Firms that stack, sort and pack flat parts with small robot arms often have no compressed air at the cell. They need an electric vacuum suction gripper that makes its own vacuum from the arm's 24 V supply. It carries four suction cups, works in two pairs so that two parts can be released one after the other, and must not drop its load if the supply fails. Parts are smooth and nearly airtight. The cell is indoors, with dust and some splashing.

The maker is a small machining firm. It will pay for moulds no bigger than a palm, and one fitter builds each gripper with hand tools.

| Need | Target or limit |
|---|---|
| Payload | 8 kg in level lifts at up to 2 g; 4 kg when swung sideways at 1 g |
| Vacuum | up to 70% |
| Ready to lift 8 kg | 0.4 s after contact |
| Supply failure | holds 8 kg at rest for 10 s |
| Mounting face to cup edge | at most 135 mm |
| Plan, without the lead | at most 130 x 115 mm, with 100 mm free behind for the lead |
| Mass with cups | at most 1.8 kg |
| Supply | 24 V within 10%; 1 A running, 5 A at start |
| Life | 2 million picks, at 10 a minute |
| Protection | IP54 |
| Volume and cost | 1,000 a year; €450 to make |

It must fit:

- **Adapter plate:** four M6 bolts on a 90 mm circle, a 31.5 mm spigot, and a 6 mm pin 25 mm off the axis.
- **Cups:** G1/8 ports on a 50 mm square.
- **Side brackets:** M3 screws 4.5 mm above the case's lower edge, 15 and 35 mm each side of the middle at front and rear; 10, 15 and 35 mm at the ends.
- **Arm cable:** 200 mm lead with an 8-pole M16 plug, for supply, RS-485, two inputs and two outputs.

# The design

**What the cups must hold**

8 kg at 2 g is 8 x 9.81 x 2 = 157 N, or 39 N a cup. A 40 mm bellows cup lifts about 70 N at 70% vacuum, so four give 280 N, 1.8 times the need. A 30 mm cup has 0.56 of the area and lifts 39 N, which leaves nothing over. A 50 mm cup would have a fold about 56 mm wide, and the ports are only 50 mm apart. So I take the 40 mm size, bought as one nitrile moulding.

Sideways, with friction of 0.3, a 4 kg part has (280 - 39) x 0.3 = 72 N of grip against 39 N. With 8 kg it would be 60 N against 78 N, so 8 kg is for level lifts only.

**How much air, and how fast**

The lift needs 39/70 x 70 = 39% vacuum, or 59% with the usual 1.5 in hand for smooth, airtight parts. The cups and passages hold about 70 cm³. The cups give up about 40 cm³ as they fold, and drawing the other 30 cm³ to 59% takes 30 x ln(1/0.41) = 27 cm³ more. 67 cm³ in 0.4 s is 10 L/min, even before start-up and falling filling.

A diaphragm pump runs dry and tolerates dust. The diaphragm is free from radius 10.5 to 21.5 mm, so it acts at about 16 mm, or 804 mm². With a 2.25 mm throw it sweeps 804 x 4.5 = 3.6 cm³ a turn. At 3,200 rpm and 87% filling that is 10 L/min.

At 70% vacuum it pulls 804 x 0.07 = 56 N, and 56 N x 2.25 mm is 0.13 N m. I allow 0.14. A 42 mm brushless motor gives 0.19 N m at peak and 0.045 N m continuously. The mean load is far below the peak, about 0.02 N m for the air alone, so the motor drives the crank without gears. The big end has a sealed 6801 bearing, rated at well over 1 kN.

Two opposed heads would run more smoothly. From the shaft, each side would need 30 mm of crankcase, 21 mm of head and nozzle and 16 mm of tube bend: 134 mm across. Even a case at the 130 mm limit has only 125 mm inside, so there is one head.

The pump lies down. Standing on its motor it would be about 75 mm tall instead of 50, and the tool would reach 146.5 mm, over the limit.

**Rubber that must flex 60 million times**

A pick to full vacuum takes about 0.6 s, or 32 strokes, so 2 million picks are some 64 million strokes. The EPDM diaphragm is 1.5 mm thick and moulded as a dish one throw deep. It rolls on to 8 mm radii on both discs and the head, and 2 mm on the crankcase, so no edge creases it. A spigot keeps the discs 1.2 mm apart. Between them the rubber is moulded only 1 mm thick near the spigot, so the squeezed rubber has somewhere to flow.

The clamp disc's cone follows the chamber and stops 0.55 mm short of its roof. I estimate 0.8 cm³ of dead volume, which limits the vacuum to 1 - 0.8/4.4 = 82% in the ideal case.

**Holding on without current**

One three-way valve per pair would be cheaper, but an idle pair would have to stay energised to keep its open cups off the pump. I use two normally closed valves per pair: one isolates the cups, the other vents them. A supply failure shuts all four and traps the vacuum. A check cartridge after each isolating valve keeps the vacuum a pair already has if the other loses its part. If a pair has missed its part, its isolating valve must shut before the other can build vacuum. Release air comes in through the exhaust filter.

**A floor that is also the pipework**

Hoses to four cups and four valves would fill the case and take long to fit. Cross-drilled passages would need plugs in edges that already carry bracket threads. So the 12 mm floor plate has open grooves, 3 x 3 mm, under a 5 mm cover. All the flow in one groove moves at 167 cm³/s / 9 mm² = 18.5 m/s, a velocity pressure of 1.2 x 18.5²/2 = 205 Pa. Even ten times that, lost in bends and friction, costs only 2% vacuum. A die-cut nitrile gasket, 1.5 mm thick in a 1.2 mm recess, seals them, and the cover seats on metal. Valves, sensor posts, pump and board all stand on this cover, so the working tool can be tested before the case goes on.

**The case**

A box milled from solid would start as 115 x 98 x 85 mm of aluminium, 2.6 kg, to leave walls of under 0.3 kg. The cost aim rules that out. The sleeve is a 6063 extrusion with 2.5 mm walls and four screw bosses, sawn and milled at the ends. Two milled 6061 plates sit inside it, each with a 1.5 mm O-ring in a 1.2 mm gap, a 20% squeeze. The lower ring must pass the bracket holes, so the sleeve is relieved by 0.4 mm up to 6.5 mm, just above their upper edges at 6.2 mm. One case screw stands 3 mm out of pattern, so both plates fit one way only. A membrane vent gives the pressure sensors outside air as their reference.

Cost also decides the pump's head and cover. Their chamber, flap rooms, pegs and nozzles would take several milling set-ups each. As 50 mm mouldings in glass-filled PPS they need only small tools. The crankcase, with its motor and diaphragm seats, stays milled. Discs, posts and fittings are turned, and the bracket and crank cover are laser-cut sheet.

The pump rides on four rubber grommets, which also keep its heat in. A soft pad, 18 x 14 mm and squeezed to 3 mm, leads heat to the top plate at 0.003/(5 x 0.000252) = 2.4 K/W. If all 16 W became heat, the pump's 10% duty would give 1.6 W and about 4 K.

**Wires and lead**

The board stands 40 mm above the cover, over the 28 mm valves. Motor, Hall sensors, valves and lead have keyed plugs on its upper side. The two pressure sensors hang below it and push into O-rings in hollow posts. The 6.2 mm lead leaves by a gland at the rear and bends at 50 mm, eight diameters. With its plug it needs 85 mm behind the case.

**Building and opening it**

Check cartridges, gasket and cover go on the floor plate, then barbs, standoffs and valves. On the bench, the bearing is pressed into the rod and the eccentric into the bearing. That group slides into the crankcase from the diaphragm side, and the motor shaft enters it. A step on the shaft sets the rod under the middle of the diaphragm, and a set screw bears on the shaft's flat. Diaphragm, head and bracket follow. The pump goes on the cover, then posts, tubes and board. The sleeve comes down over everything with its lead, and the top plate closes it.

Filters come out from below, behind the cup fittings. For the pump, the fitter takes off the top plate, unplugs the lead, removes four lower screws, and lifts off the sleeve and then the board, which covers one of the pump's mounts.

**Check against the brief**

- **8 kg at 2 g:** met on cup lift at 70% vacuum, 280 N against 157 N, if the part's centre lies within 3 mm of the tool's axis, where no cup carries over 70/1.5 = 47 N. Further off, the part must be lighter or lifted more gently; from 14 mm toward a corner, one cup carries more than its 70 N. The brief gives no offset, so the buyer must still be asked how far off centre 8 kg parts may lie. At 59% only a centred part has 1.5 in hand, so any other must wait for 70%. The cups' hold on their stems is to be tested.
- **4 kg sideways:** 72 N against 39 N if friction reaches 0.3; to be tested.
- **70% vacuum:** to be tested; I expect 75 to 80%.
- **0.4 s:** missed for 8 kg at 2 g, since 67/167 = 0.40 s to 59% leaves nothing for start-up and falling filling, and 70% takes 40 + 30 x ln(1/0.3) = 76 cm³, or 0.46 s. The motor must run faster, at a speed and current still to be worked out. So that no part is lifted too soon, each pair has one of the two outputs, and the controller switches it on only when that pair's sensor reads 70%. For a centred part the cell can set this to 59% over RS-485. The arm waits for both outputs before it lifts with all four cups.
- **10 s without supply:** the folded cups and their passages hold about 30 cm³. The supply may fail just after the lift starts, at 59%, and 8 kg at rest needs 20 x 1.5 = 30%. The shut valves part the two pairs, so that fall lets 15 x 0.29 = 4.35 cm³ into each, and each pair may leak only 0.43 cm³/s. To be tested; there is no reserve tank.
- **Height:** met, 121.5 mm.
- **Plan:** met, 115 x 101.5 mm with the vent's head. The lead's 85 mm is within 100.
- **Mass:** 1.5 to 1.6 kg by estimate; to be weighed.
- **Supply:** about 0.65 A running and 3.8 A at start by calculation at 3,200 rpm. The faster motor will draw more, and must still keep to 1 A and 5 A; to be tested. It must be chosen to reach its speed at 21.6 V, and the whole tool tried from there to 26.4 V.
- **Life:** to be tested. The diaphragm is the main doubt.
- **IP54:** to be tested.
- **Interfaces:** met, as dimensioned.
- **€450:** not costed; parts, tools and the fitter's hours must be priced for 1,000 a year before release. The extruded sleeve, moulded pump ends and bought motor, valves and cups serve it.

Two more weak spots stay open. There is no safety stop input, so the cell must stop the arm itself; whether that is enough is a question for the buyer, not yet answered. And the circuit that cuts a stalled motor after 0.1 s is worked out by hand only, and must be proved on a built board before release. If it fails the motor can overheat, so the motor is bought with a thermal cut-out in its winding, which breaks the motor's supply at 120 °C. Its two leads share the motor's plug. Whether it opens soon enough in a stall is to be tested.

The model that follows does not yet have the faster motor, which holds up the gripper's release.

design.py (build123d, millimetres) builds the pieces and their assembly, and ends with product, the parts list, where each made piece names the folder of its shop programs. Its other words: bodies: what moves as one, the first standing still; joins: how the copies of a body hold; joints: a tree, each at 0 in the pose drawn; loops: pins that close a linkage; springs: their two ends; cables: drawn only; order: each copy with the way it comes from, and how far; show: about six seconds of the product at work; stands: false if it is held, hung or bolted down; mounted: what a wall, door or bench holds; flexes: a piece that bends as the hinge; in_place: wound, tied or threaded where it sits; limbs: a latch, tab or flap that bends as part of its piece; yearly: how many are made in a year; spec: the ratings, loads, sizes and flows of such a product; turn: leaves its place by turning; drives: what moves each axis; tools: tool points with their payload; tolerances: datums, sizes and fits that matter, by piece. Part 1 of 2:

FILE: design.py
"""Electric vacuum gripper: 24 V, two channels, four bellows cups, with its own diaphragm pump."""

import math

from build123d import *


def corners(x, y):
    return [(u * x, v * y) for v in (-1, 1) for u in (-1, 1)]


def square_on(pitch_circle):
    half = pitch_circle / 2 * math.cos(math.radians(45))
    return corners(half, half)


# Threads
PITCH = {2.5: 0.45, 3: 0.5, 4: 0.7, 5: 0.8, 6: 1, 16: 1.5}
TAP_DRILL = {2.5: 2.05, 3: 2.5, 4: 3.3, 5: 4.2, 6: 5}
CLEAR = {2.5: 2.9, 3: 3.4, 4: 4.5}
CSK_D = 6.8  # seat of an ISO 10642 M3 head
PORT_D, PORT_PITCH, PORT_DRILL = 9.728, 0.907, 8.8  # G1/8, ISO 228
LEAD_IN = 0.5

# Cups, fittings and washers
CUP_PITCH = 50
CUPS = corners(CUP_PITCH / 2, CUP_PITCH / 2)
CUP_H = 28
LIP_R, LIP_EDGE = 21, 0.4
WAIST_R, WAIST_Z = 14.1, 4.7
FOLD_R, FOLD_Z = 22.5, 12.5
NECK_R, NECK_Z = 13.8, 20
COLLAR_R, COLLAR_H = 13.3, 1.6
CUP_STROKE, CUP_WALL, NECK_BORE = 10, 2.2, 13.6
HEX_AF, HEX_H, HEX_TURN = 24, 6, 20
HEX_CORNER, HEX_DROP = 14, 0.7  # the chamfer on both faces
STEM_D, STEM_L, BARB_D, BARB_L = 14, 5.5, 18, 3
STUD_L, RELIEF_D, RELIEF_L, FITTING_BORE = 8.5, 8.2, 2, 5
WASHER_D, WASHER_BORE, WASHER_T, WASHER_GAP = 21, 9.5, 3, 2.5

# Sleeve
BODY_W, BODY_D, BODY_H = 115, 98, 85
CORNER, CORNER_R = 4, 3
BODY_Z = CUP_H + HEX_H + WASHER_GAP
TOP_Z = BODY_Z + BODY_H
WALL, BOSS_R, BOSS_BLEND = 2.5, 4.5, 2
SEAT_W, SEAT_D, SEAT_R, SEAT_PLAY = 111, 94, 6, 0.1
SEAL_RELIEF, SEAL_RELIEF_L = 0.4, 6.5  # lets the lower case seal pass the side holes uncut
CASE_X, CASE_Y, CASE_THREAD, CASE_DRILL = 49.5, 41, 12, 15
CASE_KEY = 3  # one screw stands so far in, and both plates fit one way round only
CASE_SCREWS = [(-CASE_X, -CASE_Y), (CASE_X, -CASE_Y), (CASE_KEY - CASE_X, CASE_Y), (CASE_X, CASE_Y)]
SIDE_Z, FRONT_HOLES, END_HOLES = 4.5, (-35, -15, 15, 35), (-35, -15, -10, 10, 15, 35)
SIDE_THREAD, SIDE_DRILL, BLANK_SUNK = 5.5, 7, 2.5  # the blanking screws lie wholly in the manifold, clear of the sleeve
LAMP_D, LAMP_Z, LENS_SUNK = 4.5, TOP_Z - 18, 0.7
LENS_FLANGE_D, LENS_FLANGE_T, LENS_PLAY = 8, 1.2, 0.15
GLAND_X, GLAND_Z, GLAND_D, GLAND_AF, GLAND_HOLE = 28, TOP_Z - 22, 16, 19, 16.2
BREATHER_X, BREATHER_D, BREATHER_PITCH, BREATHER_L = -28, 6, 0.75, 7  # the breather gives the pressure sensors the outside air as their reference

# End plates
PLATE_W, PLATE_D, PLATE_R = SEAT_W - 2 * SEAT_PLAY, SEAT_D - 2 * SEAT_PLAY, SEAT_R - SEAT_PLAY
CORD, GROOVE_W, GROOVE_DEPTH, GROOVE_IN = 1.5, 2, 1.1, 2.5
CBORE_D, CBORE_DEPTH, SCREW_SEAL_D = 8, 4.2, 6.6
TOP_T, TOP_POCKET, TOP_RIM, TOP_PAD, TOP_ISLAND_R, TOP_RIB, TOP_BLEND = 10, 7, 4, 13, 31, 13, 4.5
TOP_SCREWS = [(x, -y) for x, y in CASE_SCREWS]  # the top plate is drawn face down
# The tool hangs on an adapter plate, which is chosen with the arm. The plate is bolted to the wrist first, and its spigot and pin locate the tool;
# four M6 bolts then go down through its rim, which stands clear of an ISO 9409-1-50-4-M6 wrist (63 across)
FLANGE_PCD, FLANGE_RECESS_D, FLANGE_RECESS, DOWEL_D, DOWEL_DEPTH, DOWEL_AT = 90, 31.5, 6, 6, 6, (25, 0)  # recess and dowel hole as on that wrist
FLANGE_THREAD, FLANGE_DRILL = 7.5, 9  # blind, so that no water gets in
FLANGE_BOLTS = square_on(FLANGE_PCD)
MANIFOLD_T, GASKET_T, GASKET_RECESS = 12, 1.5, 1.2
GALLERY_W, GALLERY_DEPTH = 3, 3
PORT_THREAD, PORT_DEPTH, PORT_THROAT = 7.4, 8.8, 5
FILTER_D, FILTER_T = 9, 4  # squeezed between the fitting and the floor of its port
CHECK_D, CHECK_FLANGE, CHECK_BORE, CHECK_DEPTH = 7, 1, 6, 7
WELL_AT, WELL_W, WELL_D, WELL_DEPTH = (-29, -1), 32, 24, 9
SILENCER_AT, SILENCER_AF, SILENCER_H = (0, -15), 8, 2.7

# Valves: place and turn, with the outlet toward their own +x
VALVES = {"isolate A": (39, -28, 90), "vent A": (14, -28, -90), "isolate B": (41, -7, 0), "vent B": (23, -7, 0)}
VALVE_PORT, VALVE_SCREW, VALVE_FOOT, VALVE_H, VALVE_SEAT, VALVE_LIFT = 4, 9.5, 5, 28, 6.5, 0.8
PLUNGER_D, PLUNGER_L = 6, 14


def on_valve(name, u, v):
    """A point of a valve's foot, in the plan of the manifold."""
    x, y, turn = VALVES[name]
    c, s = round(math.cos(math.radians(turn))), round(math.sin(math.radians(turn)))
    return (x + u * c - v * s, y + u * s + v * c)


INLET = {name: on_valve(name, -VALVE_PORT, 0) for name in VALVES}
OUTLET = {name: on_valve(name, VALVE_PORT, 0) for name in VALVES}
VALVE_PORTS = [*INLET.values(), *OUTLET.values()]
VALVE_SCREWS = [on_valve(name, 0, side * VALVE_SCREW) for name in VALVES for side in (-1, 1)]
CHECKS = [OUTLET["isolate A"], OUTLET["isolate B"]]

# Gallery cover
COVER_T, COVER_R, SEAL_SEAT_D, SEAL_SEAT, AIR_HOLE = 5, 3, 5.2, 0.8, 2.5
VALVE_THREAD, VALVE_DRILL = 3.7, 4.4  # blind, since galleries run beneath
COVER_Z = BODY_Z + MANIFOLD_T
DECK_Z = COVER_Z + COVER_T
COVER_OUTLINE = [(-38, -45.5), (44, -45.5), (44, -37), (54.5, -32), (54.5, 35.8), (44, 35.8), (44, 45.5), (-38, 45.5), (-38, 10), (-12, 10), (-12, -14), (-38, -14)]
RECESS_OUTLINE = [(-32, -38), (41, -38), (52.8, -29), (52.8, 23.6), (44.4, 32), (-32, 32), (-32, 18), (-9, 18), (-9, -18), (-32, -18)]
# The gasket is a band about 3 wide on each side of the galleries. It fills four fifths of its recess, so the cover seats on metal
GASKET_OUTLINE = [(-28, -18), (-32, -22), (-32, -26), (-20, -38), (-16, -38), (-12, -37.3), (33, -37.3), (37, -38), (40.5, -38), (45.3, -33.5), (45.3, -18.2), (52.8, -10.7),
                  (52.8, 23.5), (44.3, 32), (41, 32), (37, 31.3), (-18, 31.3), (-22, 32), (-28, 32), (-32, 28), (-32, 22), (-28, 18), (-22, 18), (-18, 20.5),
                  (20.5, 20.5), (20.5, 12), (13.7, 5.2), (13.7, -13.5), (5.5, -13.5), (2.5, -9.5), (-2.5, -9.5), (-5.5, -12.5), (-5.5, -17.5), (-0.5, -22.5),
                  (8.7, -22.5), (8.7, -27.5), (-16.1, -27.5), (-19.5, -24), (-19.5, -20.5), (-22, -18)]
RECESS_R, GASKET_R, GASKET_PLAY, GASKET_HOLE = 4, 1.5, 0.2, 3
GASKET_PORT = 4.5  # at valves and barbs; wider than the passage, since the squeezed rubber closes in on it
GASKET_WINDOWS = [(8.5, (28.4, 2.5)), (7.5, (30, -15.5))]  # round two screws, with room for the squeezed rubber
COVER_SCREWS = [(-14, -22), (-1, -25), (30, -14.5), (47.5, -20), (30, 3), (8, 17.5), (-16, 15), (-23, -41), (25, -41), (-22, 38), (5, 38), (30, 38), (50, 30.5)]
COVER_THREAD, COVER_DRILL = 7, 8.8

# Pump, about the point where the shaft crosses the rod's plane; the head lies toward +x, the motor toward -y
PUMP_SIZE, BRACKET_T, MOUNT_H = 50, 2, 3
PUMP_X, PUMP_Y, PUMP_Z = -32, 19, DECK_Z + MOUNT_H + BRACKET_T + PUMP_SIZE / 2
THROW, PUMP_RPM = 2.25, 3200  # 3.6 cm3 a turn: 10 L/min at 87% filling, and a peak of 0.14 N m at 70% vacuum
MOTOR_D, MOTOR_L, MOTOR_PCD, PILOT_D, SHAFT_D, SHAFT_L, SHAFT_FLAT, SHAFT_STEP_D = 42, 40, 35, 16, 5, 20, 0.5, 7
CASE_BACK, CASE_MOTOR, CASE_OPEN, FLANGE_BACK, FLANGE_FRONT = -21, -10, 13, 22, 30
CRANK_ROOM, CRANK_ROOM_R, CRANK_FLOOR = 33, 5.5, -6
WINDOW_W, WINDOW_H, WINDOW_R, WINDOW_DEPTH = 17, 29, 3.5, 16
# The diaphragm is free from GRIP_R to FREE_R and rolls on to radii at both ends, so its rubber (70 Shore A) is not creased
GRIP_R, FREE_R, ROLL_R, BORE_ROUND = 10.5, 21.5, 8, 2
BORE_R, BORE_DEPTH, RIM_R, RIM_GAP, BEAD_W, BEAD_H = FREE_R - BORE_ROUND, 6.5, 24, 1.2, 1.5, 1
HEAD_SCREW, PEG_D, PEG_L, PEG_SEAT_D, PEG_SEAT = 20, 5.5, 1.2, 5.8, 1.5
HEAD_SCREWS, MOTOR_SCREWS = corners(HEAD_SCREW, HEAD_SCREW), square_on(MOTOR_PCD)
PEGS = HEAD_SCREWS[:3]  # the fourth corner has neither peg nor seat, so head and cover seat one way round only
LID_SCREWS, LID_T, LID_W, LID_H, LID_THREAD, LID_DRILL = [(-14, 20.5), (14, -20.5)], 1, 40, 49, 6.5, 8
FOOT_SCREWS, KEY_HOLE = [(-11, -1), (11, -1)], 5
BEARING_BORE, BEARING_D, BEARING_W, INNER_RING_D = 12, 21, 5, 14.9  # 6801
JOURNAL_D, EYE_BORE = BEARING_BORE + 0.01, BEARING_D - 0.02  # k6 and N7
JOURNAL_BAND = (-0.009, 0.002)  # the limits of k6; the journal is fine-turned, since the inner ring must grip and its balls stay free
SHOULDER_D, SHOULDER_L, HUB_R, HUB_L, WEIGHT_R, WEIGHT_FROM = 14, 1.7, 9.5, 6, 13, 3.5
HUB_Y = BEARING_W / 2 + SHOULDER_L + HUB_L / 2
ROD_W, EYE_D, EYE_LIP_D, SHANK_H, SHANK_BLEND, ROD_THREAD, ROD_DRILL = 7, 25, 19, 8, 4.5, 8, 10
DIAPHRAGM_T, DISH_FLOOR_R, DISH_RIM_R, DISH_BLEND = 1.5, 12.3, 18.5, 10
THIN_T, THIN_R, THIN_RAMP = 1, 9, 0.5  # round the spigot the diaphragm is thinner than the discs' gap, which gives the squeezed rubber room
DISC_R, SUPPORT_T, CLAMP_T, DISC_EDGE, SPIGOT_D, DISC_HOLE, DISC_CHAMFER = 13, 2, 2.5, 0.9, 14, 3.1, 0.3
DISC_RISE = ROLL_R - math.sqrt(ROLL_R ** 2 - (DISC_R - GRIP_R) ** 2)
RIM_X = FLANGE_FRONT - RIM_GAP / 2
CENTRE_X = RIM_X - THROW
ROD_L = RIM_X - RIM_GAP / 2 - SUPPORT_T
ROD_ROCK = math.ceil(math.degrees(math.asin(THROW / RIM_X)))
HEAD_T, HEAD_WALL, HEAD_FLOOR, HEAD_R, HEAD_BLEND, DRAFT = 8.5, 2, 2.8, 4, 0.6, 1
CHAMBER_DEPTH, CHAMBER_SLOPE, PLATFORM_R, PLATFORM_FOOT_R, PAD_R = 5.3, 32, 15.5, 21, 4
CHAMBER_R = FREE_R - ROLL_R * math.tan(math.radians(CHAMBER_SLOPE / 2))
ROOF_R = CHAMBER_R - CHAMBER_DEPTH / math.tan(math.radians(CHAMBER_SLOPE))
CLAMP_TOP_R = DISC_R - (CLAMP_T - DISC_EDGE) / math.tan(math.radians(CHAMBER_SLOPE))
PUMP_PORT, PUMP_PORT_D, FLAP_R, FLAP_SLOT, FLAP_ROOT, FLAP_ROOM, FLAP_SWING = 7, 3.1, 2.5, 1.2, 6, 1.5, 11
EXIT_ASIDE, EXIT_ROOM, ROOM_BACK, ROOM_R = 4.3, 2.4, 6.7, 2  # the way out of a flap's room lies beside the flap, which stops on solid wall
INLET_FLAP, OUTLET_FLAP = PUMP_PORT, EXIT_ASIDE - PUMP_PORT
INLET_EXIT, OUTLET_EXIT = (PUMP_PORT, EXIT_ASIDE), (-PUMP_PORT, 0)
SHEET_R, SHEET_FLAT, SHEET_KEY, SHEET_T, SHEET_RECESS, SHEET_PLAY = 15, 11, 13, 1, 1.1, 0.2
RIDGES_X, CELL_L, CELL_R, RIDGE_W, RIDGE_H, FLAP_SEAT_D = (-10.6, 2.2, 11.9), 16, 3, 0.8, 0.35, 4.5
CAP_T, DOME_T, RIB_W, RIB_H, NOZZLE_D, NOZZLE_L = 5, 4.5, 2.5, 7.5, 4.8, 8
HEAT_PAD, HEAT_PAD_AT = (18, 14, 4), (-12, 16)
HEAD_X = PUMP_X + FLANGE_FRONT

# Bracket and its mounts
BRACKET_OUTLINE = [(-48.5, -34), (-38, -44.5), (-27, -44.5), (2, -18), (2, 31), (24, 31), (24, 45), (-39, 45), (-39, 34), (-48.5, 34)]
BRACKET_R, STIFFENER, STIFFENER_H, BEND_R = 3, (-30, 6), 12, 2
MOUNTS, MOUNT_HOLE, GROMMET_D, GROMMET_BORE, GROMMET_SQUEEZE = [(-32, -38.5), (-5, -11.5), (18, 38.5), (-32, 39.5)], 6, 9, 4, 0.4
MOUNT_L = 2 * MOUNT_H + BRACKET_T - GROMMET_SQUEEZE

# Tubes and galleries
BARB_HEX, TUBE_D, TUBE_BORE, TUBE_BEND = 3, 6, 4, 16
NOZZLE_X = HEAD_X + HEAD_T + DOME_T
SUCTION_AT = (NOZZLE_X + NOZZLE_L + TUBE_BEND, PUMP_Y + PUMP_PORT)
EXHAUST_AT = (SUCTION_AT[0], PUMP_Y - PUMP_PORT)
SENSORS = [(-3, -32), (25, 19)]
BARBS = [SUCTION_AT, EXHAUST_AT]
GALLERIES = {
    "channel A": [CUPS[0], (-18, -32), (18, -32), CUPS[1], (32, -32), INLET["isolate A"]],
    "channel B": [CUPS[2], CUPS[3], SENSORS[1], (36.5, 19), (42, 13.5), (42, 5), (37, 0), INLET["isolate B"], OUTLET["vent B"]],
    "suction": [SUCTION_AT, (44, 26), (48.5, 21.5), (48.5, -3.5), CHECKS[1], (45, -12), (39, -18), CHECKS[0]],
    "exhaust": [EXHAUST_AT, (27, 12), (19, 4), (19, -13), (14, -18), (3, -18), SILENCER_AT],
    "vent": [(14, -18), INLET["vent A"]],
}

# Control board
STANDOFF_L, BOARD_T, BOARD_HOLE, BOARD_R = 40, 2, 3.2, 2
BOARD_Z = DECK_Z + STANDOFF_L
PARTS_Z = BOARD_Z + BOARD_T
BOARD_OUTLINE = [(-9, -44.5), (44, -44.5), (44, -38), (47, -35), (47, 35), (15.5, 35), (15.5, -8.5), (-9, -8.5)]
STANDOFFS = [(9, -40.5), (40, -40.5), (42.5, 20), (7, -13)]
LAMP_AT, SENSOR_T, SENSOR_NOZZLE, SENSOR_NOZZLE_D = (0, -38.5), 3.5, 6, 3
# Each sensor plugs into an O-ring in the head of a hollow post, as the board is lowered on to its standoffs
POST_L, POST_D, POST_AF, POST_HEX, POST_BORE = STANDOFF_L - SENSOR_T - 0.3, 6.5, 8, 4, 2
POST_STUD, POST_RELIEF_D, POST_RELIEF_L, POST_SOCKET_D, POST_SOCKET = 5, 3.9, 1.2, 3.4, 22
SENSOR_CORD, POST_SEAT_D, POST_SEAT, POST_LEAD_IN = 1.5, 5.4, 2, 0.3
# Sockets: poles, pitch, length, width, height, height with the plug
VALVE_SOCKET, HALL_SOCKET = (2, 2, 6, 4.5, 6, 8), (5, 1.5, 9, 3.5, 4.5, 6)
MOTOR_SOCKET, LEAD_SOCKET = (5, 2, 14, 7, 7, 9), (8, 2, 20, 7, 7, 9)
VALVE_SOCKETS = {"isolate A": (43.5, -29), "vent A": (43.5, -21.5), "isolate B": (43.5, -5), "vent B": (43.5, -12.5)}
HALL_AT, MOTOR_AT, LEAD_AT = (-5.5, -13.5), (-4, -26), (GLAND_X, 28)
MOTOR_WIRES_X, MOTOR_WIRES_Z, WIRE_RISER_X, WIRE_BEND = 16, 16, 51.5, 4.6
LEAD_D, LEAD_L, LEAD_BEND, GLAND_L, GLAND_THREAD, CONNECTOR_L = 6.2, 200, 50, 25, 8, 55

UP = (Align.CENTER, Align.CENTER, Align.MIN)
DOWN = (Align.CENTER, Align.CENTER, Align.MAX)


def rounded(points, radius):
    """A polygon with all its corners rounded."""
    with BuildSketch() as sketch:
        Polygon(*points, align=None)
        fillet(sketch.vertices(), radius)
    return sketch.sketch


def turned(points):
    """The half section of a round piece, as (radius, height)."""
    with BuildSketch(Plane.XZ) as sketch:
        Polygon(*points, align=None)
    return sketch.sketch


def hexagon(across_flats, z=0):
    with BuildSketch(Plane.XY.offset(z)) as sketch:
        RegularPolygon(across_flats / 2, 6, major_radius=False)
    return sketch.sketch


def circles(builder, radius):
    return builder.edges().filter_by(GeomType.CIRCLE).filter_by(lambda e: abs(e.radius - radius) < 0.01)


def side_holes(width, depth):
    """The row of holes along the lower edge, each with its z out of the face."""
    faces = [(0, depth, FRONT_HOLES), (90, width, END_HOLES), (180, depth, FRONT_HOLES), (270, width, END_HOLES)]
    return [Rot(Z=turn) * Pos(u, -across / 2, SIDE_Z) * Rot(X=90) for turn, across, row in faces for u in row]


# ---------------------------------------------------------------- case

def sleeve_section():
    """The extruded section, with a screw boss in each corner."""
    inner_w, inner_d = BODY_W - 2 * WALL, BODY_D - 2 * WALL
    with BuildSketch() as room:
        Rectangle(inner_w, inner_d)
        with Locations(*[(x + math.copysign(BOSS_R, x), y + math.copysign(BOSS_R, y)) for x, y in CASE_SCREWS]):
            Rectangle(4 * BOSS_R, 4 * BOSS_R, mode=Mode.SUBTRACT)
        fillet(room.vertices().filter_by(lambda v: abs(v.X) < CASE_X and abs(v.Y) < CASE_Y), BOSS_R)
        fillet(room.vertices().filter_by(lambda v: abs(v.X) > inner_w / 2 - 0.1 or abs(v.Y) > inner_d / 2 - 0.1), BOSS_BLEND)
    with BuildSketch() as section:
        Rectangle(BODY_W, BODY_D)
        chamfer(section.vertices(), CORNER)
        fillet(section.vertices(), CORNER_R)
        add(room.sketch, mode=Mode.SUBTRACT)
    return section.sketch


def seal_relief():
    with BuildSketch() as sketch:
        RectangleRounded(SEAT_W + 2 * SEAL_RELIEF, SEAT_D + 2 * SEAL_RELIEF, SEAT_R + SEAL_RELIEF)
    return sketch.sketch


def make_sleeve():
    with BuildPart() as sleeve:
        extrude(sleeve_section(), BODY_H, dir=(0, 0, 1))
        for floor, depth, inward in ((MANIFOLD_T, -MANIFOLD_T, UP), (BODY_H - TOP_T, TOP_T, DOWN)):
            with BuildSketch(Plane.XY.offset(floor)):
                RectangleRounded(SEAT_W, SEAT_D, SEAT_R)
            extrude(amount=depth, mode=Mode.SUBTRACT)
            with Locations(Plane.XY.offset(floor)), Locations(*CASE_SCREWS):
                Cylinder(2, CASE_THREAD, align=inward, mode=Mode.SUBTRACT)
                Cylinder(TAP_DRILL[4] / 2, CASE_DRILL, align=inward, mode=Mode.SUBTRACT)
        with Locations(Plane.XY.offset(BODY_H - TOP_T)), Locations(*CASE_SCREWS):  # the seats of the upper screw seals face up
            Hole(SCREW_SEAL_D / 2, SEAL_SEAT)
        chamfer(sleeve.faces().sort_by(Axis.Z)[-1].inner_wires()[0].edges(), LEAD_IN)
        extrude(seal_relief(), SEAL_RELIEF_L, dir=(0, 0, 1), mode=Mode.SUBTRACT)
        with BuildSketch(Plane.XY.offset(SEAL_RELIEF_L)):
            add(seal_relief())
        extrude(amount=SEAL_RELIEF, taper=45, mode=Mode.SUBTRACT)
        with Locations(*side_holes(BODY_W, BODY_D)):
            Hole(CLEAR[3] / 2, WALL)
        with Locations(Plane.XZ.offset(BODY_D / 2)), Locations((0, LAMP_Z - BODY_Z)):
            Hole(LAMP_D / 2, WALL)
        for x, diameter in ((GLAND_X, GLAND_HOLE), (BREATHER_X, BREATHER_D)):
            with Locations(Plane.XZ.offset(-BODY_D / 2)), Locations((x, GLAND_Z - BODY_Z)):
                Hole(diameter / 2, WALL)
    return sleeve.part


def plate_outline(inset=0):
    with BuildSketch() as sketch:
        RectangleRounded(PLATE_W - 2 * inset, PLATE_D - 2 * inset, PLATE_R - inset)
    return sketch.sketch


def end_plate(thickness, screws):
    """An end plate, outer face on z = 0: lead-in, seal groove, and four screw holes."""
    with BuildPart() as plate:
        extrude(plate_outline(), thickness)
        chamfer(plate.edges().group_by(Axis.Z)[-1], LEAD_IN)
        with BuildSketch(Plane.XY.offset(thickness - GROOVE_IN)):
            add(plate_outline(-1))
            add(plate_outline(GROOVE_DEPTH), mode=Mode.SUBTRACT)
        extrude(amount=GROOVE_W / 2, both=True, mode=Mode.SUBTRACT)
        with Locations(*screws):
            Hole(CLEAR[4] / 2, thickness)
            Hole(CBORE_D / 2, CBORE_DEPTH)
    return plate.part


def top_pockets():
    """Four reliefs under the top plate; the ribs between them carry the flange threads out to the corner pads."""
    with BuildSketch() as pockets:
        Rectangle(PLATE_W - 2 * TOP_RIM, PLATE_D - 2 * TOP_RIM)
        Circle(TOP_ISLAND_R, mode=Mode.SUBTRACT)
        for turn in (45, -45):
            Rectangle(2 * PLATE_W, TOP_RIB, rotation=turn, mode=Mode.SUBTRACT)
        with Locations(*corners(PLATE_W / 2, PLATE_D / 2)):
            Rectangle(2 * TOP_PAD, 2 * TOP_PAD, mode=Mode.SUBTRACT)
        fillet(pockets.vertices(), TOP_BLEND)
    return pockets.sketch


def make_top_plate():
    """The mounting face is z = 0."""
    with BuildPart() as plate:
        add(end_plate(TOP_T, TOP_SCREWS))
        with BuildSketch(Plane.XY.offset(TOP_T)):
            add(top_pockets())
        extrude(amount=-TOP_POCKET, mode=Mode.SUBTRACT)
        Hole(FLANGE_RECESS_D / 2, FLANGE_RECESS)
        with Locations(DOWEL_AT):
            Hole(DOWEL_D / 2, DOWEL_DEPTH)
            Hole(DOWEL_D / 2 - 0.1, DOWEL_DEPTH + 0.6)
        chamfer(plate.edges().group_by(Axis.Z)[0].filter_by(lambda e: e.center().length < TOP_ISLAND_R), LEAD_IN)
        with Locations(*FLANGE_BOLTS):
            CounterBoreHole(TAP_DRILL[6] / 2, 3, FLANGE_THREAD, FLANGE_DRILL)
    return plate.part


def gasket_recess():
    with BuildSketch() as recess:
        add(rounded(RECESS_OUTLINE, RECESS_R))
        offset(amount=GASKET_PLAY)
    return recess.sketch


def galleries():
    with BuildSketch() as grooves:
        for line in GALLERIES.values():
            for a, b in zip(line, line[1:]):
                SlotCenterPoint((Vector(a) + Vector(b)) / 2, b, GALLERY_W)
    return grooves.sketch


def make_manifold():
    floor = Plane.XY.offset(MANIFOLD_T - GASKET_RECESS)
    with BuildPart() as manifold:
        add(end_plate(MANIFOLD_T, CASE_SCREWS))
        with Locations(Plane.XY.offset(MANIFOLD_T)), Locations(*CASE_SCREWS):
            Hole(SCREW_SEAL_D / 2, SEAL_SEAT)
        with BuildSketch(floor):
            add(gasket_recess())
        extrude(amount=GASKET_RECESS, mode=Mode.SUBTRACT)
        with BuildSketch(floor):
            add(galleries())
        extrude(amount=-GALLERY_DEPTH, mode=Mode.SUBTRACT)
        with BuildSketch(Plane.XY.offset(MANIFOLD_T)), Locations(WELL_AT):
            RectangleRounded(WELL_W, WELL_D, TOP_BLEND)
        extrude(amount=-WELL_DEPTH, mode=Mode.SUBTRACT)
        with Locations(*CUPS):
            for diameter, depth in ((PORT_D, PORT_THREAD), (PORT_DRILL, PORT_DEPTH), (PORT_THROAT, MANIFOLD_T)):
                Hole(diameter / 2, depth)
        with Locations(floor):
            with Locations(*CHECKS):
                CounterBoreHole(CHECK_BORE / 2, CHECK_D / 2 + 0.05, CHECK_FLANGE, CHECK_DEPTH)
            with Locations(SILENCER_AT):
                Hole(2.5, MANIFOLD_T)
        with Locations(Plane.XY.offset(MANIFOLD_T)), Locations(*COVER_SCREWS):
            CounterBoreHole(TAP_DRILL[3] / 2, 1.5, COVER_THREAD, COVER_DRILL)
        with Locations(*side_holes(PLATE_W, PLATE_D)):
            CounterBoreHole(TAP_DRILL[3] / 2, 1.5, SIDE_THREAD, SIDE_DRILL)
    return manifold.part


def gasket_sketch():
    with BuildSketch() as sketch:
        add(rounded(GASKET_OUTLINE, GASKET_R))
        with Locations(*VALVE_PORTS, *BARBS):
            Circle(GASKET_PORT / 2, mode=Mode.SUBTRACT)
        with Locations(*SENSORS):
            Circle(GASKET_HOLE / 2, mode=Mode.SUBTRACT)
        for diameter, at in GASKET_WINDOWS:
            with Locations(at):
                Circle(diameter / 2, mode=Mode.SUBTRACT)
    return sketch.sketch


def make_gallery_gasket():
    with BuildPart() as gasket:
        extrude(gasket_sketch(), GASKET_T)
    return gasket.part


def make_gallery_cover():
    with BuildPart() as cover:
        extrude(rounded(COVER_OUTLINE, COVER_R), COVER_T)
        with Locations(Plane.XY.offset(COVER_T)):
            with Locations(*COVER_SCREWS):
                CounterSinkHole(CLEAR[3] / 2, CSK_D / 2, COVER_T, 90)
            with Locations(*VALVE_PORTS):
                CounterBoreHole(AIR_HOLE / 2, SEAL_SEAT_D / 2, SEAL_SEAT, COVER_T)
            with Locations(*VALVE_SCREWS):
                CounterBoreHole(TAP_DRILL[2.5] / 2, 1.25, VALVE_THREAD, VALVE_DRILL)
            for thread, places in ((3, MOUNTS + STANDOFFS), (5, BARBS + SENSORS)):
                with Locations(*places):
                    Hole(thread / 2, COVER_T)
    return cover.part


def make_sensor_post():
    """It stands on z = 0, screwed in by its M5 stud with thread sealant."""
    neck, tip = POST_L - POST_HEX, -POST_STUD
    with BuildPart() as post:
        extrude(hexagon(POST_AF, neck), POST_HEX)
        revolve(turned([(0, tip), (2, tip), (2.5, tip + LEAD_IN), (2.5, -POST_RELIEF_L), (POST_RELIEF_D / 2, -POST_RELIEF_L), (POST_RELIEF_D / 2, 0),
                        (POST_D / 2, 0), (POST_D / 2, neck), (0, neck)]))
        Hole(POST_BORE / 2)
        with Locations((0, 0, POST_L)):
            Hole(POST_SOCKET_D / 2, POST_SOCKET)
            CounterSinkHole(POST_SEAT_D / 2, POST_SEAT_D / 2 + POST_LEAD_IN, POST_SEAT, 90)
    return post.part


def make_lens():
    """The flange bears on z = 0, inside the wall; clear adhesive holds and seals it."""
    with BuildPart() as lens:
        Cylinder((LAMP_D - LENS_PLAY) / 2, WALL - LENS_SUNK, align=UP)
        chamfer(lens.edges().sort_by(Axis.Z)[-1], 0.3)
        Cylinder(LENS_FLANGE_D / 2, LENS_FLANGE_T, align=DOWN)
    return lens.part


# ---------------------------------------------------------------- cups

# The cup is a stock B40, one seamless moulding from neck to lip; as a unit that moves, it is listed as its fold and its lip

def make_bellows():
    """From the waist up; the neck is stretched over the fitting's stem."""
    outside = [(WAIST_R, WAIST_Z), (FOLD_R, FOLD_Z - 0.2), (FOLD_R, FOLD_Z + 0.2), (NECK_R, NECK_Z),
               (COLLAR_R - 0.3, CUP_H - COLLAR_H - 0.3), (COLLAR_R, CUP_H - COLLAR_H), (COLLAR_R, CUP_H)]
    inside = [(NECK_BORE / 2, CUP_H), (NECK_BORE / 2, CUP_H - STEM_L), (NECK_R - CUP_WALL, CUP_H - STEM_L), (NECK_R - CUP_WALL, NECK_Z), (FOLD_R - CUP_WALL, FOLD_Z),
              (WAIST_R - CUP_WALL, WAIST_Z + 0.8), (WAIST_R - CUP_WALL, WAIST_Z)]
    with BuildPart() as bellows:
        revolve(turned(outside + inside))
    return bellows.part


def make_cup_lip():
    """The same wall, from the waist down to the sealing edge."""
    inside = [(WAIST_R - CUP_WALL, WAIST_Z), (WAIST_R - CUP_WALL, WAIST_Z - 0.8), (LIP_R - 1, 0)]
    with BuildPart() as lip:
        revolve(turned([(LIP_R, 0), (LIP_R, LIP_EDGE), (WAIST_R, WAIST_Z), *inside]))
    return lip.part


def make_cup_fitting():
    """The hexagon's underside is z = 0; the stud is G1/8."""
    tip = HEX_H + STUD_L
    with BuildPart() as fitting:
        extrude(hexagon(HEX_AF), HEX_H)
        revolve(turned([(0, 0), (HEX_AF / 2, 0), (HEX_CORNER, HEX_DROP), (HEX_CORNER, HEX_H - HEX_DROP), (HEX_AF / 2, HEX_H), (0, HEX_H)]), mode=Mode.INTERSECT)
        revolve(turned([(0, HEX_H), (RELIEF_D / 2, HEX_H), (RELIEF_D / 2, HEX_H + RELIEF_L), (PORT_D / 2, HEX_H + RELIEF_L), (PORT_D / 2, tip - 0.7), (PORT_D / 2 - 0.7, tip), (0, tip)]))
        revolve(turned([(0, 0), (0, -STEM_L - BARB_L), (STEM_D / 2 - 0.5, -STEM_L - BARB_L), (BARB_D / 2, -STEM_L - 0.5), (BARB_D / 2, -STEM_L), (STEM_D / 2, -STEM_L), (STEM_D / 2, 0)]))
        Hole(FITTING_BORE / 2)
    return fitting.part


def make_sealing_washer():
    with BuildPart() as washer:
        Cylinder(WASHER_D / 2, WASHER_T)
        Hole(WASHER_BORE / 2)
    return washer.part


# ---------------------------------------------------------------- pump

def crankcase_plan():
    half = PUMP_SIZE / 2
    return [(CASE_BACK, CASE_MOTOR), (FLANGE_BACK, CASE_MOTOR), (FLANGE_BACK, -half), (FLANGE_FRONT, -half), (FLANGE_FRONT, half), (FLANGE_BACK, half), (FLANGE_BACK, CASE_OPEN), (CASE_BACK, CASE_OPEN)]


def make_crankcase():
    front, open_side = Plane.YZ.offset(FLANGE_FRONT), Plane.XZ.offset(-CASE_OPEN)
    with BuildPart() as case:
        with BuildSketch():
            Polygon(*crankcase_plan(), align=None)
        extrude(amount=PUMP_SIZE / 2, both=True)
        with BuildSketch(open_side):
            RectangleRounded(CRANK_ROOM, CRANK_ROOM, CRANK_ROOM_R)
        extrude(amount=CASE_OPEN - CRANK_FLOOR, mode=Mode.SUBTRACT)
        with BuildSketch(front), Locations((CRANK_FLOOR + WINDOW_W / 2, 0)):
            RectangleRounded(WINDOW_W, WINDOW_H, WINDOW_R)
        extrude(amount=-WINDOW_DEPTH, mode=Mode.SUBTRACT)
        with BuildSketch(front):
            Circle(RIM_R)
            Circle(RIM_R - BEAD_W, mode=Mode.SUBTRACT)
        extrude(amount=-RIM_GAP - BEAD_H, mode=Mode.SUBTRACT)
        with Locations(front):
            CounterBoreHole(BORE_R, RIM_R, RIM_GAP, BORE_DEPTH)
            with Locations(*HEAD_SCREWS):
                Hole(1.5, FLANGE_FRONT - FLANGE_BACK)
            with Locations(*PEGS):
                Hole(PEG_SEAT_D / 2, PEG_SEAT)
        fillet(circles(case, BORE_R).sort_by(Axis.X)[-1], BORE_ROUND)
        with Locations(Plane.XZ.offset(-CASE_MOTOR)):
            CounterSinkHole(PILOT_D / 2, PILOT_D / 2 + LEAD_IN, CRANK_FLOOR - CASE_MOTOR, 90)
            with Locations(*MOTOR_SCREWS):
                Hole(CLEAR[3] / 2, CRANK_FLOOR - CASE_MOTOR)
        with Locations(open_side), Locations(*LID_SCREWS):
            Hole(1.5, LID_THREAD)
            Hole(TAP_DRILL[3] / 2, LID_DRILL)
        with Locations(Plane.XY.offset(-PUMP_SIZE / 2)):
            with Locations(*FOOT_SCREWS):
                Hole(1.5, (PUMP_SIZE - CRANK_ROOM) / 2)
            with Locations((0, HUB_Y)):  # through both walls: it vents the crank room, and takes the key of the set screw
                Hole(KEY_HOLE / 2, PUMP_SIZE)
    return case.part


def crank_cover_sketch():
    with BuildSketch() as sketch:
        RectangleRounded(LID_W, LID_H, 3)
        with Locations(*LID_SCREWS):
            Circle(CLEAR[3] / 2, mode=Mode.SUBTRACT)
    return sketch.sketch


def make_crank_cover():
    with BuildPart() as cover:
        extrude(crank_cover_sketch(), LID_T)
    return cover.part


def counterweight():
    """The hub with its segment, opposite the throw."""
    with BuildSketch() as sketch:
        Circle(WEIGHT_R)
        with Locations((WEIGHT_FROM, 0)):
            Rectangle(2 * WEIGHT_R, 3 * WEIGHT_R, align=(Align.MAX, Align.CENTER), mode=Mode.SUBTRACT)
        Circle(HUB_R)
        step = lambda: sketch.vertices().filter_by(lambda v: abs(v.X - WEIGHT_FROM) < 0.01).group_by(lambda v: abs(v.Y))
        fillet(step()[-1], 0.5)
        fillet(step()[0], 2.2)
    return sketch.sketch


def make_eccentric():
    """About the motor shaft, with the bearing's middle on z = 0."""
    with BuildPart() as eccentric:
        with Locations((-THROW, 0)):
            Cylinder(JOURNAL_D / 2, BEARING_W)
        chamfer(eccentric.edges().sort_by(Axis.Z)[-1], 0.3)
        with Locations((-THROW, 0, -BEARING_W / 2)):
            Cylinder(SHOULDER_D / 2, SHOULDER_L, align=DOWN)
        with BuildSketch(Plane.XY.offset(-HUB_Y)):
            add(counterweight())
        extrude(amount=HUB_L / 2, both=True)
        with Locations((0, 0, BEARING_W / 2)):
            CounterSinkHole(SHAFT_D / 2, SHAFT_D / 2 + 0.3, counter_sink_angle=90)
        with Locations(Plane.XZ), Locations((0, -HUB_Y)):
            Cylinder(1.5, WEIGHT_R, align=UP, mode=Mode.SUBTRACT)
    return eccentric.part


def rod_outline():
    with BuildSketch() as sketch:
        Circle(EYE_D / 2)
        Rectangle(ROD_L, SHANK_H, align=(Align.MIN, Align.CENTER))
        fillet(sketch.vertices().filter_by(lambda v: 0 < v.X < EYE_D / 2), SHANK_BLEND)
    return sketch.sketch


def make_connecting_rod():
    """About the big end; the bearing seat ends on a lip."""
    with BuildPart() as rod:
        extrude(rod_outline(), ROD_W / 2, both=True)
        Hole(EYE_LIP_D / 2)
        with Locations((0, 0, ROD_W / 2)):
            CounterSinkHole(EYE_BORE / 2, BEARING_D / 2 + 0.3, (ROD_W + BEARING_W) / 2, 90)
        with Locations(Plane.YZ.offset(ROD_L)):
            CounterBoreHole(TAP_DRILL[3] / 2, 1.5, ROD_THREAD, ROD_DRILL)
    return rod.part


def disc_section(back):
    """Half a disc that grips the diaphragm on z = 0; outside GRIP_R its face curves away, toward its back."""
    rim = (DISC_R, math.copysign(DISC_RISE, back[-1][1]))
    with BuildSketch(Plane.XZ) as section:
        with BuildLine():
            Polyline(rim, *back, (0, 0), (GRIP_R, 0))
            TangentArc((GRIP_R, 0), rim, tangent=(1, 0))
        make_face()
    return section.sketch


def make_support_disc():
    """Its spigot limits the squeeze on the diaphragm, which lies on z = 0."""
    with BuildPart() as disc:
        revolve(disc_section([(DISC_R, DISC_CHAMFER - SUPPORT_T), (DISC_R - DISC_CHAMFER, -SUPPORT_T), (0, -SUPPORT_T)]))
        Cylinder(SPIGOT_D / 2, RIM_GAP, align=UP)
        Hole(DISC_HOLE / 2)
    return disc.part


def make_clamp_disc():
    """Its cone follows the chamber, to keep the dead volume small."""
    with BuildPart() as disc:
        revolve(disc_section([(DISC_R, DISC_EDGE), (CLAMP_TOP_R, CLAMP_T), (0, CLAMP_T)]))
        with Locations((0, 0, CLAMP_T)):
            CounterSinkHole(DISC_HOLE / 2, CSK_D / 2, counter_sink_angle=90)
    return disc.part


def diaphragm_line():
    """The middle of its wall, moulded as a dish one throw deep."""
    return [(SPIGOT_D / 2, -THROW), (DISH_FLOOR_R, -THROW), (DISH_RIM_R, 0), (RIM_R - 0.2, 0)]


def make_diaphragm():
    """Outside its thin middle the wall is of one thickness, and runs in two wide blends from floor to rim."""
    hole, floor, rim, edge = diaphragm_line()
    half = DIAPHRAGM_T / 2
    mitre = half * math.tan(math.atan(THROW / (DISH_RIM_R - DISH_FLOOR_R)) / 2)
    face = lambda side: [(r - side * shift, z + side * half) for (r, z), shift in (((THIN_R + THIN_RAMP, -THROW), 0), (floor, mitre), (rim, mitre), (edge, 0))]
    upper, lower = face(1), face(-1)
    middle = [(r, -THROW + side * THIN_T / 2) for r, side in ((THIN_R, -1), (hole[0], -1), (hole[0], 1), (THIN_R, 1))]
    bead = [(edge[0], -half - BEAD_H), (RIM_R - BEAD_W + 0.3, -half - BEAD_H), (RIM_R - BEAD_W + 0.3, -half)]
    with BuildPart() as diaphragm:
        with BuildSketch(Plane.XZ) as section:
            Polygon(*upper, *bead, *lower[-2::-1], *middle, align=None)
            for corner, radius in ((upper[1], ROLL_R - half), (lower[1], ROLL_R + half), (upper[2], DISH_BLEND + half), (lower[2], DISH_BLEND - half)):
                fillet(section.vertices().sort_by_distance(corner)[0], radius)
        revolve()
    return diaphragm.part


def head_coring():
    """The hollow between the rim and the four screw pads."""
    wide, narrow = PUMP_SIZE - 2 * HEAD_WALL - 0.4, 2 * (HEAD_SCREW - PAD_R)
    with BuildSketch() as sketch:
        Rectangle(wide, narrow)
        Rectangle(narrow, wide)
        fillet(sketch.vertices().filter_by(lambda v: max(abs(v.X), abs(v.Y)) < HEAD_SCREW), PAD_R)
        fillet(sketch.vertices().filter_by(lambda v: max(abs(v.X), abs(v.Y)) > wide / 2 - 0.1), 1.5)
    return sketch.sketch


def edges_at(builder, z):
    return builder.edges().filter_by_position(Axis.Z, z - 0.01, z + 0.01)


def head_frame(height):
    """What head and cover share: floor, rim, screw pads, and the hollow pegs that locate them."""
    with BuildPart() as frame:
        with BuildSketch():
            RectangleRounded(PUMP_SIZE, PUMP_SIZE, HEAD_R)
        extrude(amount=height, taper=DRAFT)
        with BuildSketch(Plane.XY.offset(height)):
            add(head_coring())
        extrude(amount=HEAD_FLOOR - height, taper=DRAFT, mode=Mode.SUBTRACT)
        fillet(edges_at(frame, HEAD_FLOOR), HEAD_BLEND)
        with Locations(*PEGS):
            Cone(PEG_D / 2 - 0.15, PEG_D / 2, PEG_L, align=DOWN)
        with Locations(*HEAD_SCREWS):
            Hole(CLEAR[3] / 2)
    return frame.part


def flap_room(x, way_out):
    """The room into which the flap at x opens; it reaches on past the flap to its way out."""
    half = FLAP_R + FLAP_SLOT
    left, top = min(x - half, way_out[0] - EXIT_ROOM), max(half, way_out[1] + EXIT_ROOM)
    return rounded([(left, -ROOM_BACK), (x + half, -ROOM_BACK), (x + half, top), (left, top)], ROOM_R)


def make_pump_head():
    """The diaphragm's rim bears on z = 0; the inlet lies toward +x."""
    with BuildPart() as head:
        add(head_frame(HEAD_T))
        revolve(turned([(0, 0), (PLATFORM_FOOT_R, 0), (PLATFORM_FOOT_R, HEAD_FLOOR), (PLATFORM_R + 0.1, HEAD_T - HEAD_FLOOR), (PLATFORM_R, HEAD_T), (0, HEAD_T)]))
        Cone(CHAMBER_R, ROOF_R, CHAMBER_DEPTH, align=UP, mode=Mode.SUBTRACT)
        fillet(circles(head, CHAMBER_R), ROLL_R)
        with BuildSketch(Plane.XY.offset(HEAD_T)):
            add(flap_room(INLET_FLAP, INLET_EXIT))
        extrude(amount=-FLAP_ROOM, taper=DRAFT, mode=Mode.SUBTRACT)
        fillet(edges_at(head, HEAD_T - FLAP_ROOM) + edges_at(head, CHAMBER_DEPTH) + edges_at(head, HEAD_FLOOR).sort_by(SortBy.LENGTH)[-1:], HEAD_BLEND)
        with Locations(INLET_EXIT, (OUTLET_FLAP, 0)):
            Hole(PUMP_PORT_D / 2)
        with Locations(Plane.XY.offset(HEAD_T)), Locations(*PEGS):
            Hole(PEG_SEAT_D / 2, PEG_SEAT)
    return head.part


def sheet_outline(play=0):
    """Round, with two unequal flats, so that it lies in the cover one way round and one side up."""
    with BuildSketch() as sketch:
        Circle(SHEET_R + play)
        with Locations((0, SHEET_FLAT + play)):
            Rectangle(2 * SHEET_R, SHEET_R, align=(Align.CENTER, Align.MIN), mode=Mode.SUBTRACT)
        with Locations((-SHEET_KEY - play, 0)):
            Rectangle(SHEET_R, 2 * SHEET_R, align=(Align.MAX, Align.CENTER), mode=Mode.SUBTRACT)
        fillet(sketch.vertices().filter_by(lambda v: v.X < SHEET_KEY), 2)
    return sketch.sketch


def flap_sketch():
    """Two tongues, each freed by a U-shaped slot."""
    reach = FLAP_R + FLAP_SLOT / 2
    with BuildSketch() as slot:
        with BuildLine():
            Line((-reach, -FLAP_ROOT), (-reach, 0))
            ThreePointArc((-reach, 0), (0, reach), (reach, 0))
            Line((reach, 0), (reach, -FLAP_ROOT))
            offset(amount=FLAP_SLOT / 2, side=Side.BOTH)
        make_face()
    with BuildSketch() as sketch:
        add(sheet_outline())
        with Locations((OUTLET_FLAP, 0), (INLET_FLAP, 0)):
            add(slot.sketch, mode=Mode.SUBTRACT)
    return sketch.sketch


def make_flap_sheet():
    with BuildPart() as sheet:
        extrude(flap_sketch(), SHEET_T, dir=(0, 0, 1))
    return sheet.part


def nozzle_bore():
    return Solid.make_cone(PUMP_PORT_D / 2, PUMP_PORT_D / 2 - 0.15, DOME_T + NOZZLE_L)


def ridges():
    """A narrow sealing ridge round both flaps' rooms, and between them."""
    left, middle, right = RIDGES_X
    with BuildSketch() as sketch:
        for x0, x1, grow, mode in ((left, right, RIDGE_W, Mode.ADD), (left, middle, -RIDGE_W, Mode.SUBTRACT), (middle, right, -RIDGE_W, Mode.SUBTRACT)):
            with Locations(((x0 + x1) / 2, 0)):
                RectangleRounded(x1 - x0 + grow, CELL_L + grow, CELL_R + grow / 2, mode=mode)
    return sketch.sketch


def make_head_cover():
    """The flap sheet lies in its underside, on z = 0; two ribs take the squeeze to the screws."""
    recess = Plane.XY.offset(SHEET_RECESS)
    with BuildPart() as cover:
        add(head_frame(CAP_T))
        with BuildSketch(Plane.XY.offset(HEAD_FLOOR)):
            Circle(PLATFORM_R)
        extrude(amount=DOME_T - HEAD_FLOOR, taper=DRAFT)
        fillet(edges_at(cover, HEAD_FLOOR).sort_by(SortBy.LENGTH)[-1], HEAD_BLEND)
        for turn in (45, -45):
            with BuildSketch(Plane.XY.offset(HEAD_FLOOR)):
                Rectangle(PUMP_SIZE, RIB_W, rotation=turn)
            extrude(amount=RIB_H - HEAD_FLOOR, taper=DRAFT)
        with Locations((-PUMP_PORT, 0, DOME_T), (PUMP_PORT, 0, DOME_T)):
            Cone(NOZZLE_D / 2, NOZZLE_D / 2 - 0.15, NOZZLE_L, align=UP)
        extrude(sheet_outline(SHEET_PLAY), SHEET_RECESS, dir=(0, 0, 1), mode=Mode.SUBTRACT)
        extrude(flap_room(OUTLET_FLAP, OUTLET_EXIT), SHEET_RECESS + FLAP_ROOM, taper=DRAFT, mode=Mode.SUBTRACT)
        fillet(edges_at(cover, SHEET_RECESS + FLAP_ROOM), HEAD_BLEND)
        with BuildSketch(recess):
            add(ridges())
        extrude(amount=-RIDGE_H)
        with Locations(recess), Locations((INLET_FLAP, 0)):
            Cylinder(FLAP_SEAT_D / 2, SHEET_RECESS - SHEET_T, align=DOWN)
        with Locations((-PUMP_PORT, 0), (PUMP_PORT, 0)):
            add(nozzle_bore(), mode=Mode.SUBTRACT)
    return cover.part


def bracket_sketch():
    with BuildSketch() as sketch:
        add(rounded(BRACKET_OUTLINE, BRACKET_R))
        with Locations(*MOUNTS):
            Circle(MOUNT_HOLE / 2, mode=Mode.SUBTRACT)
        with Locations((PUMP_X, PUMP_Y)), Locations(*FOOT_SCREWS):
            Circle(CLEAR[3] / 2, mode=Mode.SUBTRACT)
    return sketch.sketch


def make_pump_bracket():
    edge, outer = BRACKET_OUTLINE[0][0], BEND_R + BRACKET_T
    with BuildPart() as bracket:
        extrude(bracket_sketch(), BRACKET_T)
        with BuildSketch(Plane.XZ.offset(-STIFFENER[1])), Locations((edge, outer)):
            Circle(outer)
            Circle(BEND_R, mode=Mode.SUBTRACT)
            Rectangle(outer, outer, align=Align.MAX, mode=Mode.INTERSECT)
            with Locations((-outer, 0)):
                Rectangle(BRACKET_T, STIFFENER_H - outer, align=Align.MIN)
        extrude(amount=STIFFENER[1] - STIFFENER[0])
    return bracket.part


def make_control_board():
    with BuildPart() as board:
        extrude(rounded(BOARD_OUTLINE, BOARD_R), BOARD_T)
        with Locations(*STANDOFFS):
            Hole(BOARD_HOLE / 2)
    return board.part


# ---------------------------------------------------------------- bought units

def make_motor_stator():
    """The flange is z = 0, and the shaft points to +z."""
    with BuildPart() as stator:
        Cylinder(MOTOR_D / 2, MOTOR_L, align=DOWN)
        Cylinder(PILOT_D / 2 - 0.02, 2, align=UP)
        chamfer(stator.edges().filter_by(GeomType.CIRCLE).filter_by(lambda e: e.radius > PILOT_D or e.arc_center.Z > 1), LEAD_IN)
        with Locations((-MOTOR_WIRES_X, MOTOR_WIRES_Z, 1 - MOTOR_L)):  # the block that the leads leave by
            Box(5, 8, 20, align=(Align.CENTER, Align.MAX, Align.MIN))
        with Locations(*MOTOR_SCREWS):
            Hole(1.5, 6)
        Hole(SHAFT_D / 2 + 0.04, MOTOR_L - 3)
        Cylinder(SHAFT_STEP_D / 2 + 0.04, 2, align=UP, mode=Mode.SUBTRACT)
        with Locations((0, 0, -MOTOR_L / 2)):
            Cylinder(9.3, 22.2, mode=Mode.SUBTRACT)
    return stator.part


def make_motor_rotor():
    """The step of its shaft is the eccentric's seat, and sets the rod under the middle of the diaphragm."""
    with BuildPart() as rotor:
        Cylinder(SHAFT_D / 2, SHAFT_L, align=UP)
        chamfer(rotor.edges().sort_by(Axis.Z)[-1], LEAD_IN)
        Cylinder(SHAFT_STEP_D / 2, -CASE_MOTOR - BEARING_W / 2, align=UP)
        Cylinder(SHAFT_D / 2, MOTOR_L - 4, align=DOWN)
        with Locations((0, 0, -MOTOR_L / 2)):
            Cylinder(9, 22)
        with Locations((0, SHAFT_FLAT - SHAFT_D / 2, SHAFT_L)):
            Box(SHAFT_D, SHAFT_FLAT, HUB_L + 1, align=(Align.CENTER, Align.MAX, Align.MAX), mode=Mode.SUBTRACT)
    return rotor.part


def make_bearing_inner():
    with BuildPart() as ring:
        Cylinder(INNER_RING_D / 2, BEARING_W, align=UP)
        Hole(BEARING_BORE / 2)
    return ring.part

def make_bearing_outer():
    with BuildPart() as ring:
        Cylinder(BEARING_D / 2, BEARING_W, align=UP)
        chamfer(ring.edges().filter_by(GeomType.CIRCLE), 0.3)
        Hole(INNER_RING_D / 2 + 0.05)
    return ring.part


def make_valve_body():
    """Two-way solenoid valve: in at -x to the chamber, out through the seat to +x."""
    with BuildPart() as valve:
        with BuildSketch():
            RectangleRounded(16, 24, 2)
            with Locations((0, -VALVE_SCREW), (0, VALVE_SCREW)):
                Circle(CLEAR[2.5] / 2, mode=Mode.SUBTRACT)
        extrude(amount=VALVE_FOOT)
        with BuildSketch():
            RectangleRounded(16, 14, 2)
        extrude(amount=11)
        Cylinder(6.8, VALVE_H, align=UP)
        chamfer(valve.edges().sort_by(Axis.Z)[-1], LEAD_IN)
        revolve(turned([(0, VALVE_SEAT), (1.7, VALVE_SEAT), (1.7, VALVE_SEAT - 1), (5.2, VALVE_SEAT - 1), (5.2, VALVE_SEAT + 2), (PLUNGER_D / 2 + 0.04, VALVE_SEAT + 2),
                        (PLUNGER_D / 2 + 0.04, VALVE_SEAT + PLUNGER_L + VALVE_LIFT), (0, VALVE_SEAT + PLUNGER_L + VALVE_LIFT)]), mode=Mode.SUBTRACT)
        for x, low, high in ((-VALVE_PORT, 0, VALVE_SEAT), (VALVE_PORT, 0, 4), (0, 2, VALVE_SEAT)):
            with Locations((x, 0, low)):
                Cylinder(1.1, high - low, align=UP, mode=Mode.SUBTRACT)
        with Locations((VALVE_PORT / 2, 0, 3)):
            Box(VALVE_PORT, 2, 2, mode=Mode.SUBTRACT)
    return valve.part


def make_valve_plunger():
    with BuildPart() as plunger:
        Cylinder(PLUNGER_D / 2, PLUNGER_L, align=UP)
    return plunger.part


def make_check_valve():
    """In at the flange, out by the side windows; its disc and spring are left out."""
    with BuildPart() as check:
        Cylinder(CHECK_D / 2, CHECK_FLANGE, align=DOWN)
        Cylinder(2.2, CHECK_DEPTH - 1, align=DOWN)
        Hole(1.3, CHECK_DEPTH)
        with Locations((0, 0, -2.3)):
            Box(2, CHECK_D, 2, mode=Mode.SUBTRACT)
    return check.part


def make_inlet_filter():
    """Its pores are drawn as seven holes."""
    with BuildPart() as felt:
        Cylinder(FILTER_D / 2, FILTER_T)
        Hole(0.9)
        with PolarLocations(2.2, 6):
            Hole(0.6)
    return felt.part


def make_silencer():
    """Its sintered face is drawn as four holes."""
    with BuildPart() as silencer:
        extrude(hexagon(SILENCER_AF), SILENCER_H)
        Cylinder(2.5, 5, align=DOWN)
        with Locations((0, 0, -5)):
            Hole(1.5, 6)
        with Locations((0, 0, 0.7)):
            Cylinder(3.2, 1.3, align=UP, mode=Mode.SUBTRACT)
        with Locations((0, 0, SILENCER_H)), PolarLocations(2, 4):
            Hole(1, 1)
    return silencer.part


def make_breather():
    """It bears on z = 0; its membrane is drawn as a thin wall between the bore and the cap's side windows."""
    with BuildPart() as breather:
        extrude(hexagon(10), 3.5)
        Cylinder(BREATHER_D / 2, BREATHER_L, align=DOWN)
        with Locations((0, 0, -BREATHER_L)):
            Hole(1.5, BREATHER_L + 1.2)
        with Locations((0, 0, 2)):
            Box(3, 12, 1, mode=Mode.SUBTRACT)
    return breather.part


def make_pump_barb():
    """An M5 hose barb, bearing on z = 0."""
    r, top = NOZZLE_D / 2, BARB_HEX + 7
    with BuildPart() as fitting:
        extrude(hexagon(8), BARB_HEX)
        revolve(turned([(0, -4), (2.1, -4), (2.5, -3.6), (2.5, BARB_HEX), (r - 0.25, BARB_HEX), (r - 0.25, top - 3), (r, top - 3), (r - 0.4, top), (0, top)]))
        Hole(1.3)
    return fitting.part


def make_pump_tube():
    """From its barb on z = 0, up and over to the nozzle; its ends are drawn unstretched."""
    rise = PUMP_Z - DECK_Z - BARB_HEX
    with BuildPart() as tube:
        with BuildLine(Plane.XZ):
            FilletPolyline((0, 0), (0, rise), (-TUBE_BEND - NOZZLE_L, rise), radius=TUBE_BEND)
        with BuildSketch():
            Circle(TUBE_D / 2)
            Circle(TUBE_BORE / 2, mode=Mode.SUBTRACT)
        sweep()
    return tube.part


def make_pressure_sensor():
    """It hangs from z = 0."""
    with BuildPart() as sensor:
        Box(7, 7, SENSOR_T, align=DOWN)
        Cylinder(SENSOR_NOZZLE_D / 2, SENSOR_T + SENSOR_NOZZLE, align=DOWN)
        chamfer(sensor.edges().sort_by(Axis.Z)[0], LEAD_IN)
        with Locations((0, 0, -SENSOR_T - SENSOR_NOZZLE)):
            Hole(0.7, SENSOR_NOZZLE + 1)
    return sensor.part


def make_lamp():
    """A 3 mm lamp in its right-angle holder, looking toward -y."""
    height = LAMP_Z - PARTS_Z
    with BuildPart() as lamp:
        Box(7, 5, height + 2.5, align=UP)
        with Locations(Plane.XZ.offset(2.5)), Locations((0, height)):
            Cylinder(1.5, 3.6, align=UP)
        fillet(lamp.edges().sort_by(Axis.Y)[0], 1.4)
    return lamp.part


def plug_outline(size, play):
    """The plug's section, with the rib that keys it."""
    length, width = size[2:4]
    with BuildSketch() as sketch:
        Rectangle(length - 1.2 + play, width - 1.6 + play)
        with Locations((0, width / 2 - 0.8)):
            Rectangle(1.5 + play, 0.8 + play)
    return sketch.sketch


def socket(size):
    length, width, height = size[2:5]
    with BuildPart() as header:
        Box(length, width, height, align=UP)
        with BuildSketch(Plane.XY.offset(1.5)):
            add(plug_outline(size, 0))
        extrude(amount=height, mode=Mode.SUBTRACT)
    return header.part


def plug(size):
    length, width, height, mated = size[2:]
    with BuildPart() as housing:
        with BuildSketch(Plane.XY.offset(1.5)):
            add(plug_outline(size, 0.02))
        extrude(amount=height - 1.5)
        with Locations((0, 0, height)):
            Box(length, width - 0.6, mated - height, align=UP)
    return housing.part


def make_cable_gland():
    with BuildPart() as gland:
        extrude(hexagon(GLAND_AF), 3.5)
        revolve(turned([(0, -GLAND_THREAD), (GLAND_D / 2, -GLAND_THREAD), (GLAND_D / 2, 3.5), (7.6, 3.5), (7.6, 5.5), (10.6, 5.5), (10.6, 19.5), (7.6, GLAND_L), (0, GLAND_L)]))
        Hole(3.25)
    return gland.part


def make_gland_nut():
    with BuildPart() as nut:
        extrude(hexagon(GLAND_AF), 3)
        Hole(GLAND_D / 2)
    return nut.part


def make_lead_connector():
    """M16 plug, IEC 61076-2-106, with the lead entering at z = 0."""
    with BuildPart() as connector:
        revolve(turned([(0, 0), (4.5, 0), (6, 14), (8.5, 19), (8.5, 39), (7, 39), (7, 40), (9.5, 40), (9.5, 51), (6.8, 51), (6.8, CONNECTOR_L), (0, CONNECTOR_L)]))
        with Locations((0, 0, CONNECTOR_L)):
            Hole(6, 9)
            with PolarLocations(3.5, 7, -45, 315), Locations((0, 0, -9)):
                Cylinder(0.75, 7, align=UP)
            with Locations((0, 0, -9)):
                Cylinder(0.75, 7, align=UP)
    return connector.part


def make_case_seal():
    """A round O-ring, drawn as it lies in the groove of an end plate."""
    path = plate_outline(GROOVE_DEPTH - (GROOVE_DEPTH + SEAT_PLAY) / 2).wire()
    with BuildPart() as seal:
        with BuildSketch(Plane(path @ 0, z_dir=path % 0)):
            Circle(CORD / 2)
        sweep(path=path)
    return seal.part


def o_ring(bore, cord):
    with BuildPart() as seal:
        Torus((bore + cord) / 2, cord / 2)
    return seal.part


def make_valve_seal():
    return o_ring(3, 1)


def make_screw_seal():
    return o_ring(4.5, 1)


def make_sensor_seal():
    return o_ring(2.8, SENSOR_CORD)


def make_heat_pad():
    with BuildPart() as pad:
        Box(*HEAT_PAD, align=UP)
    return pad.part
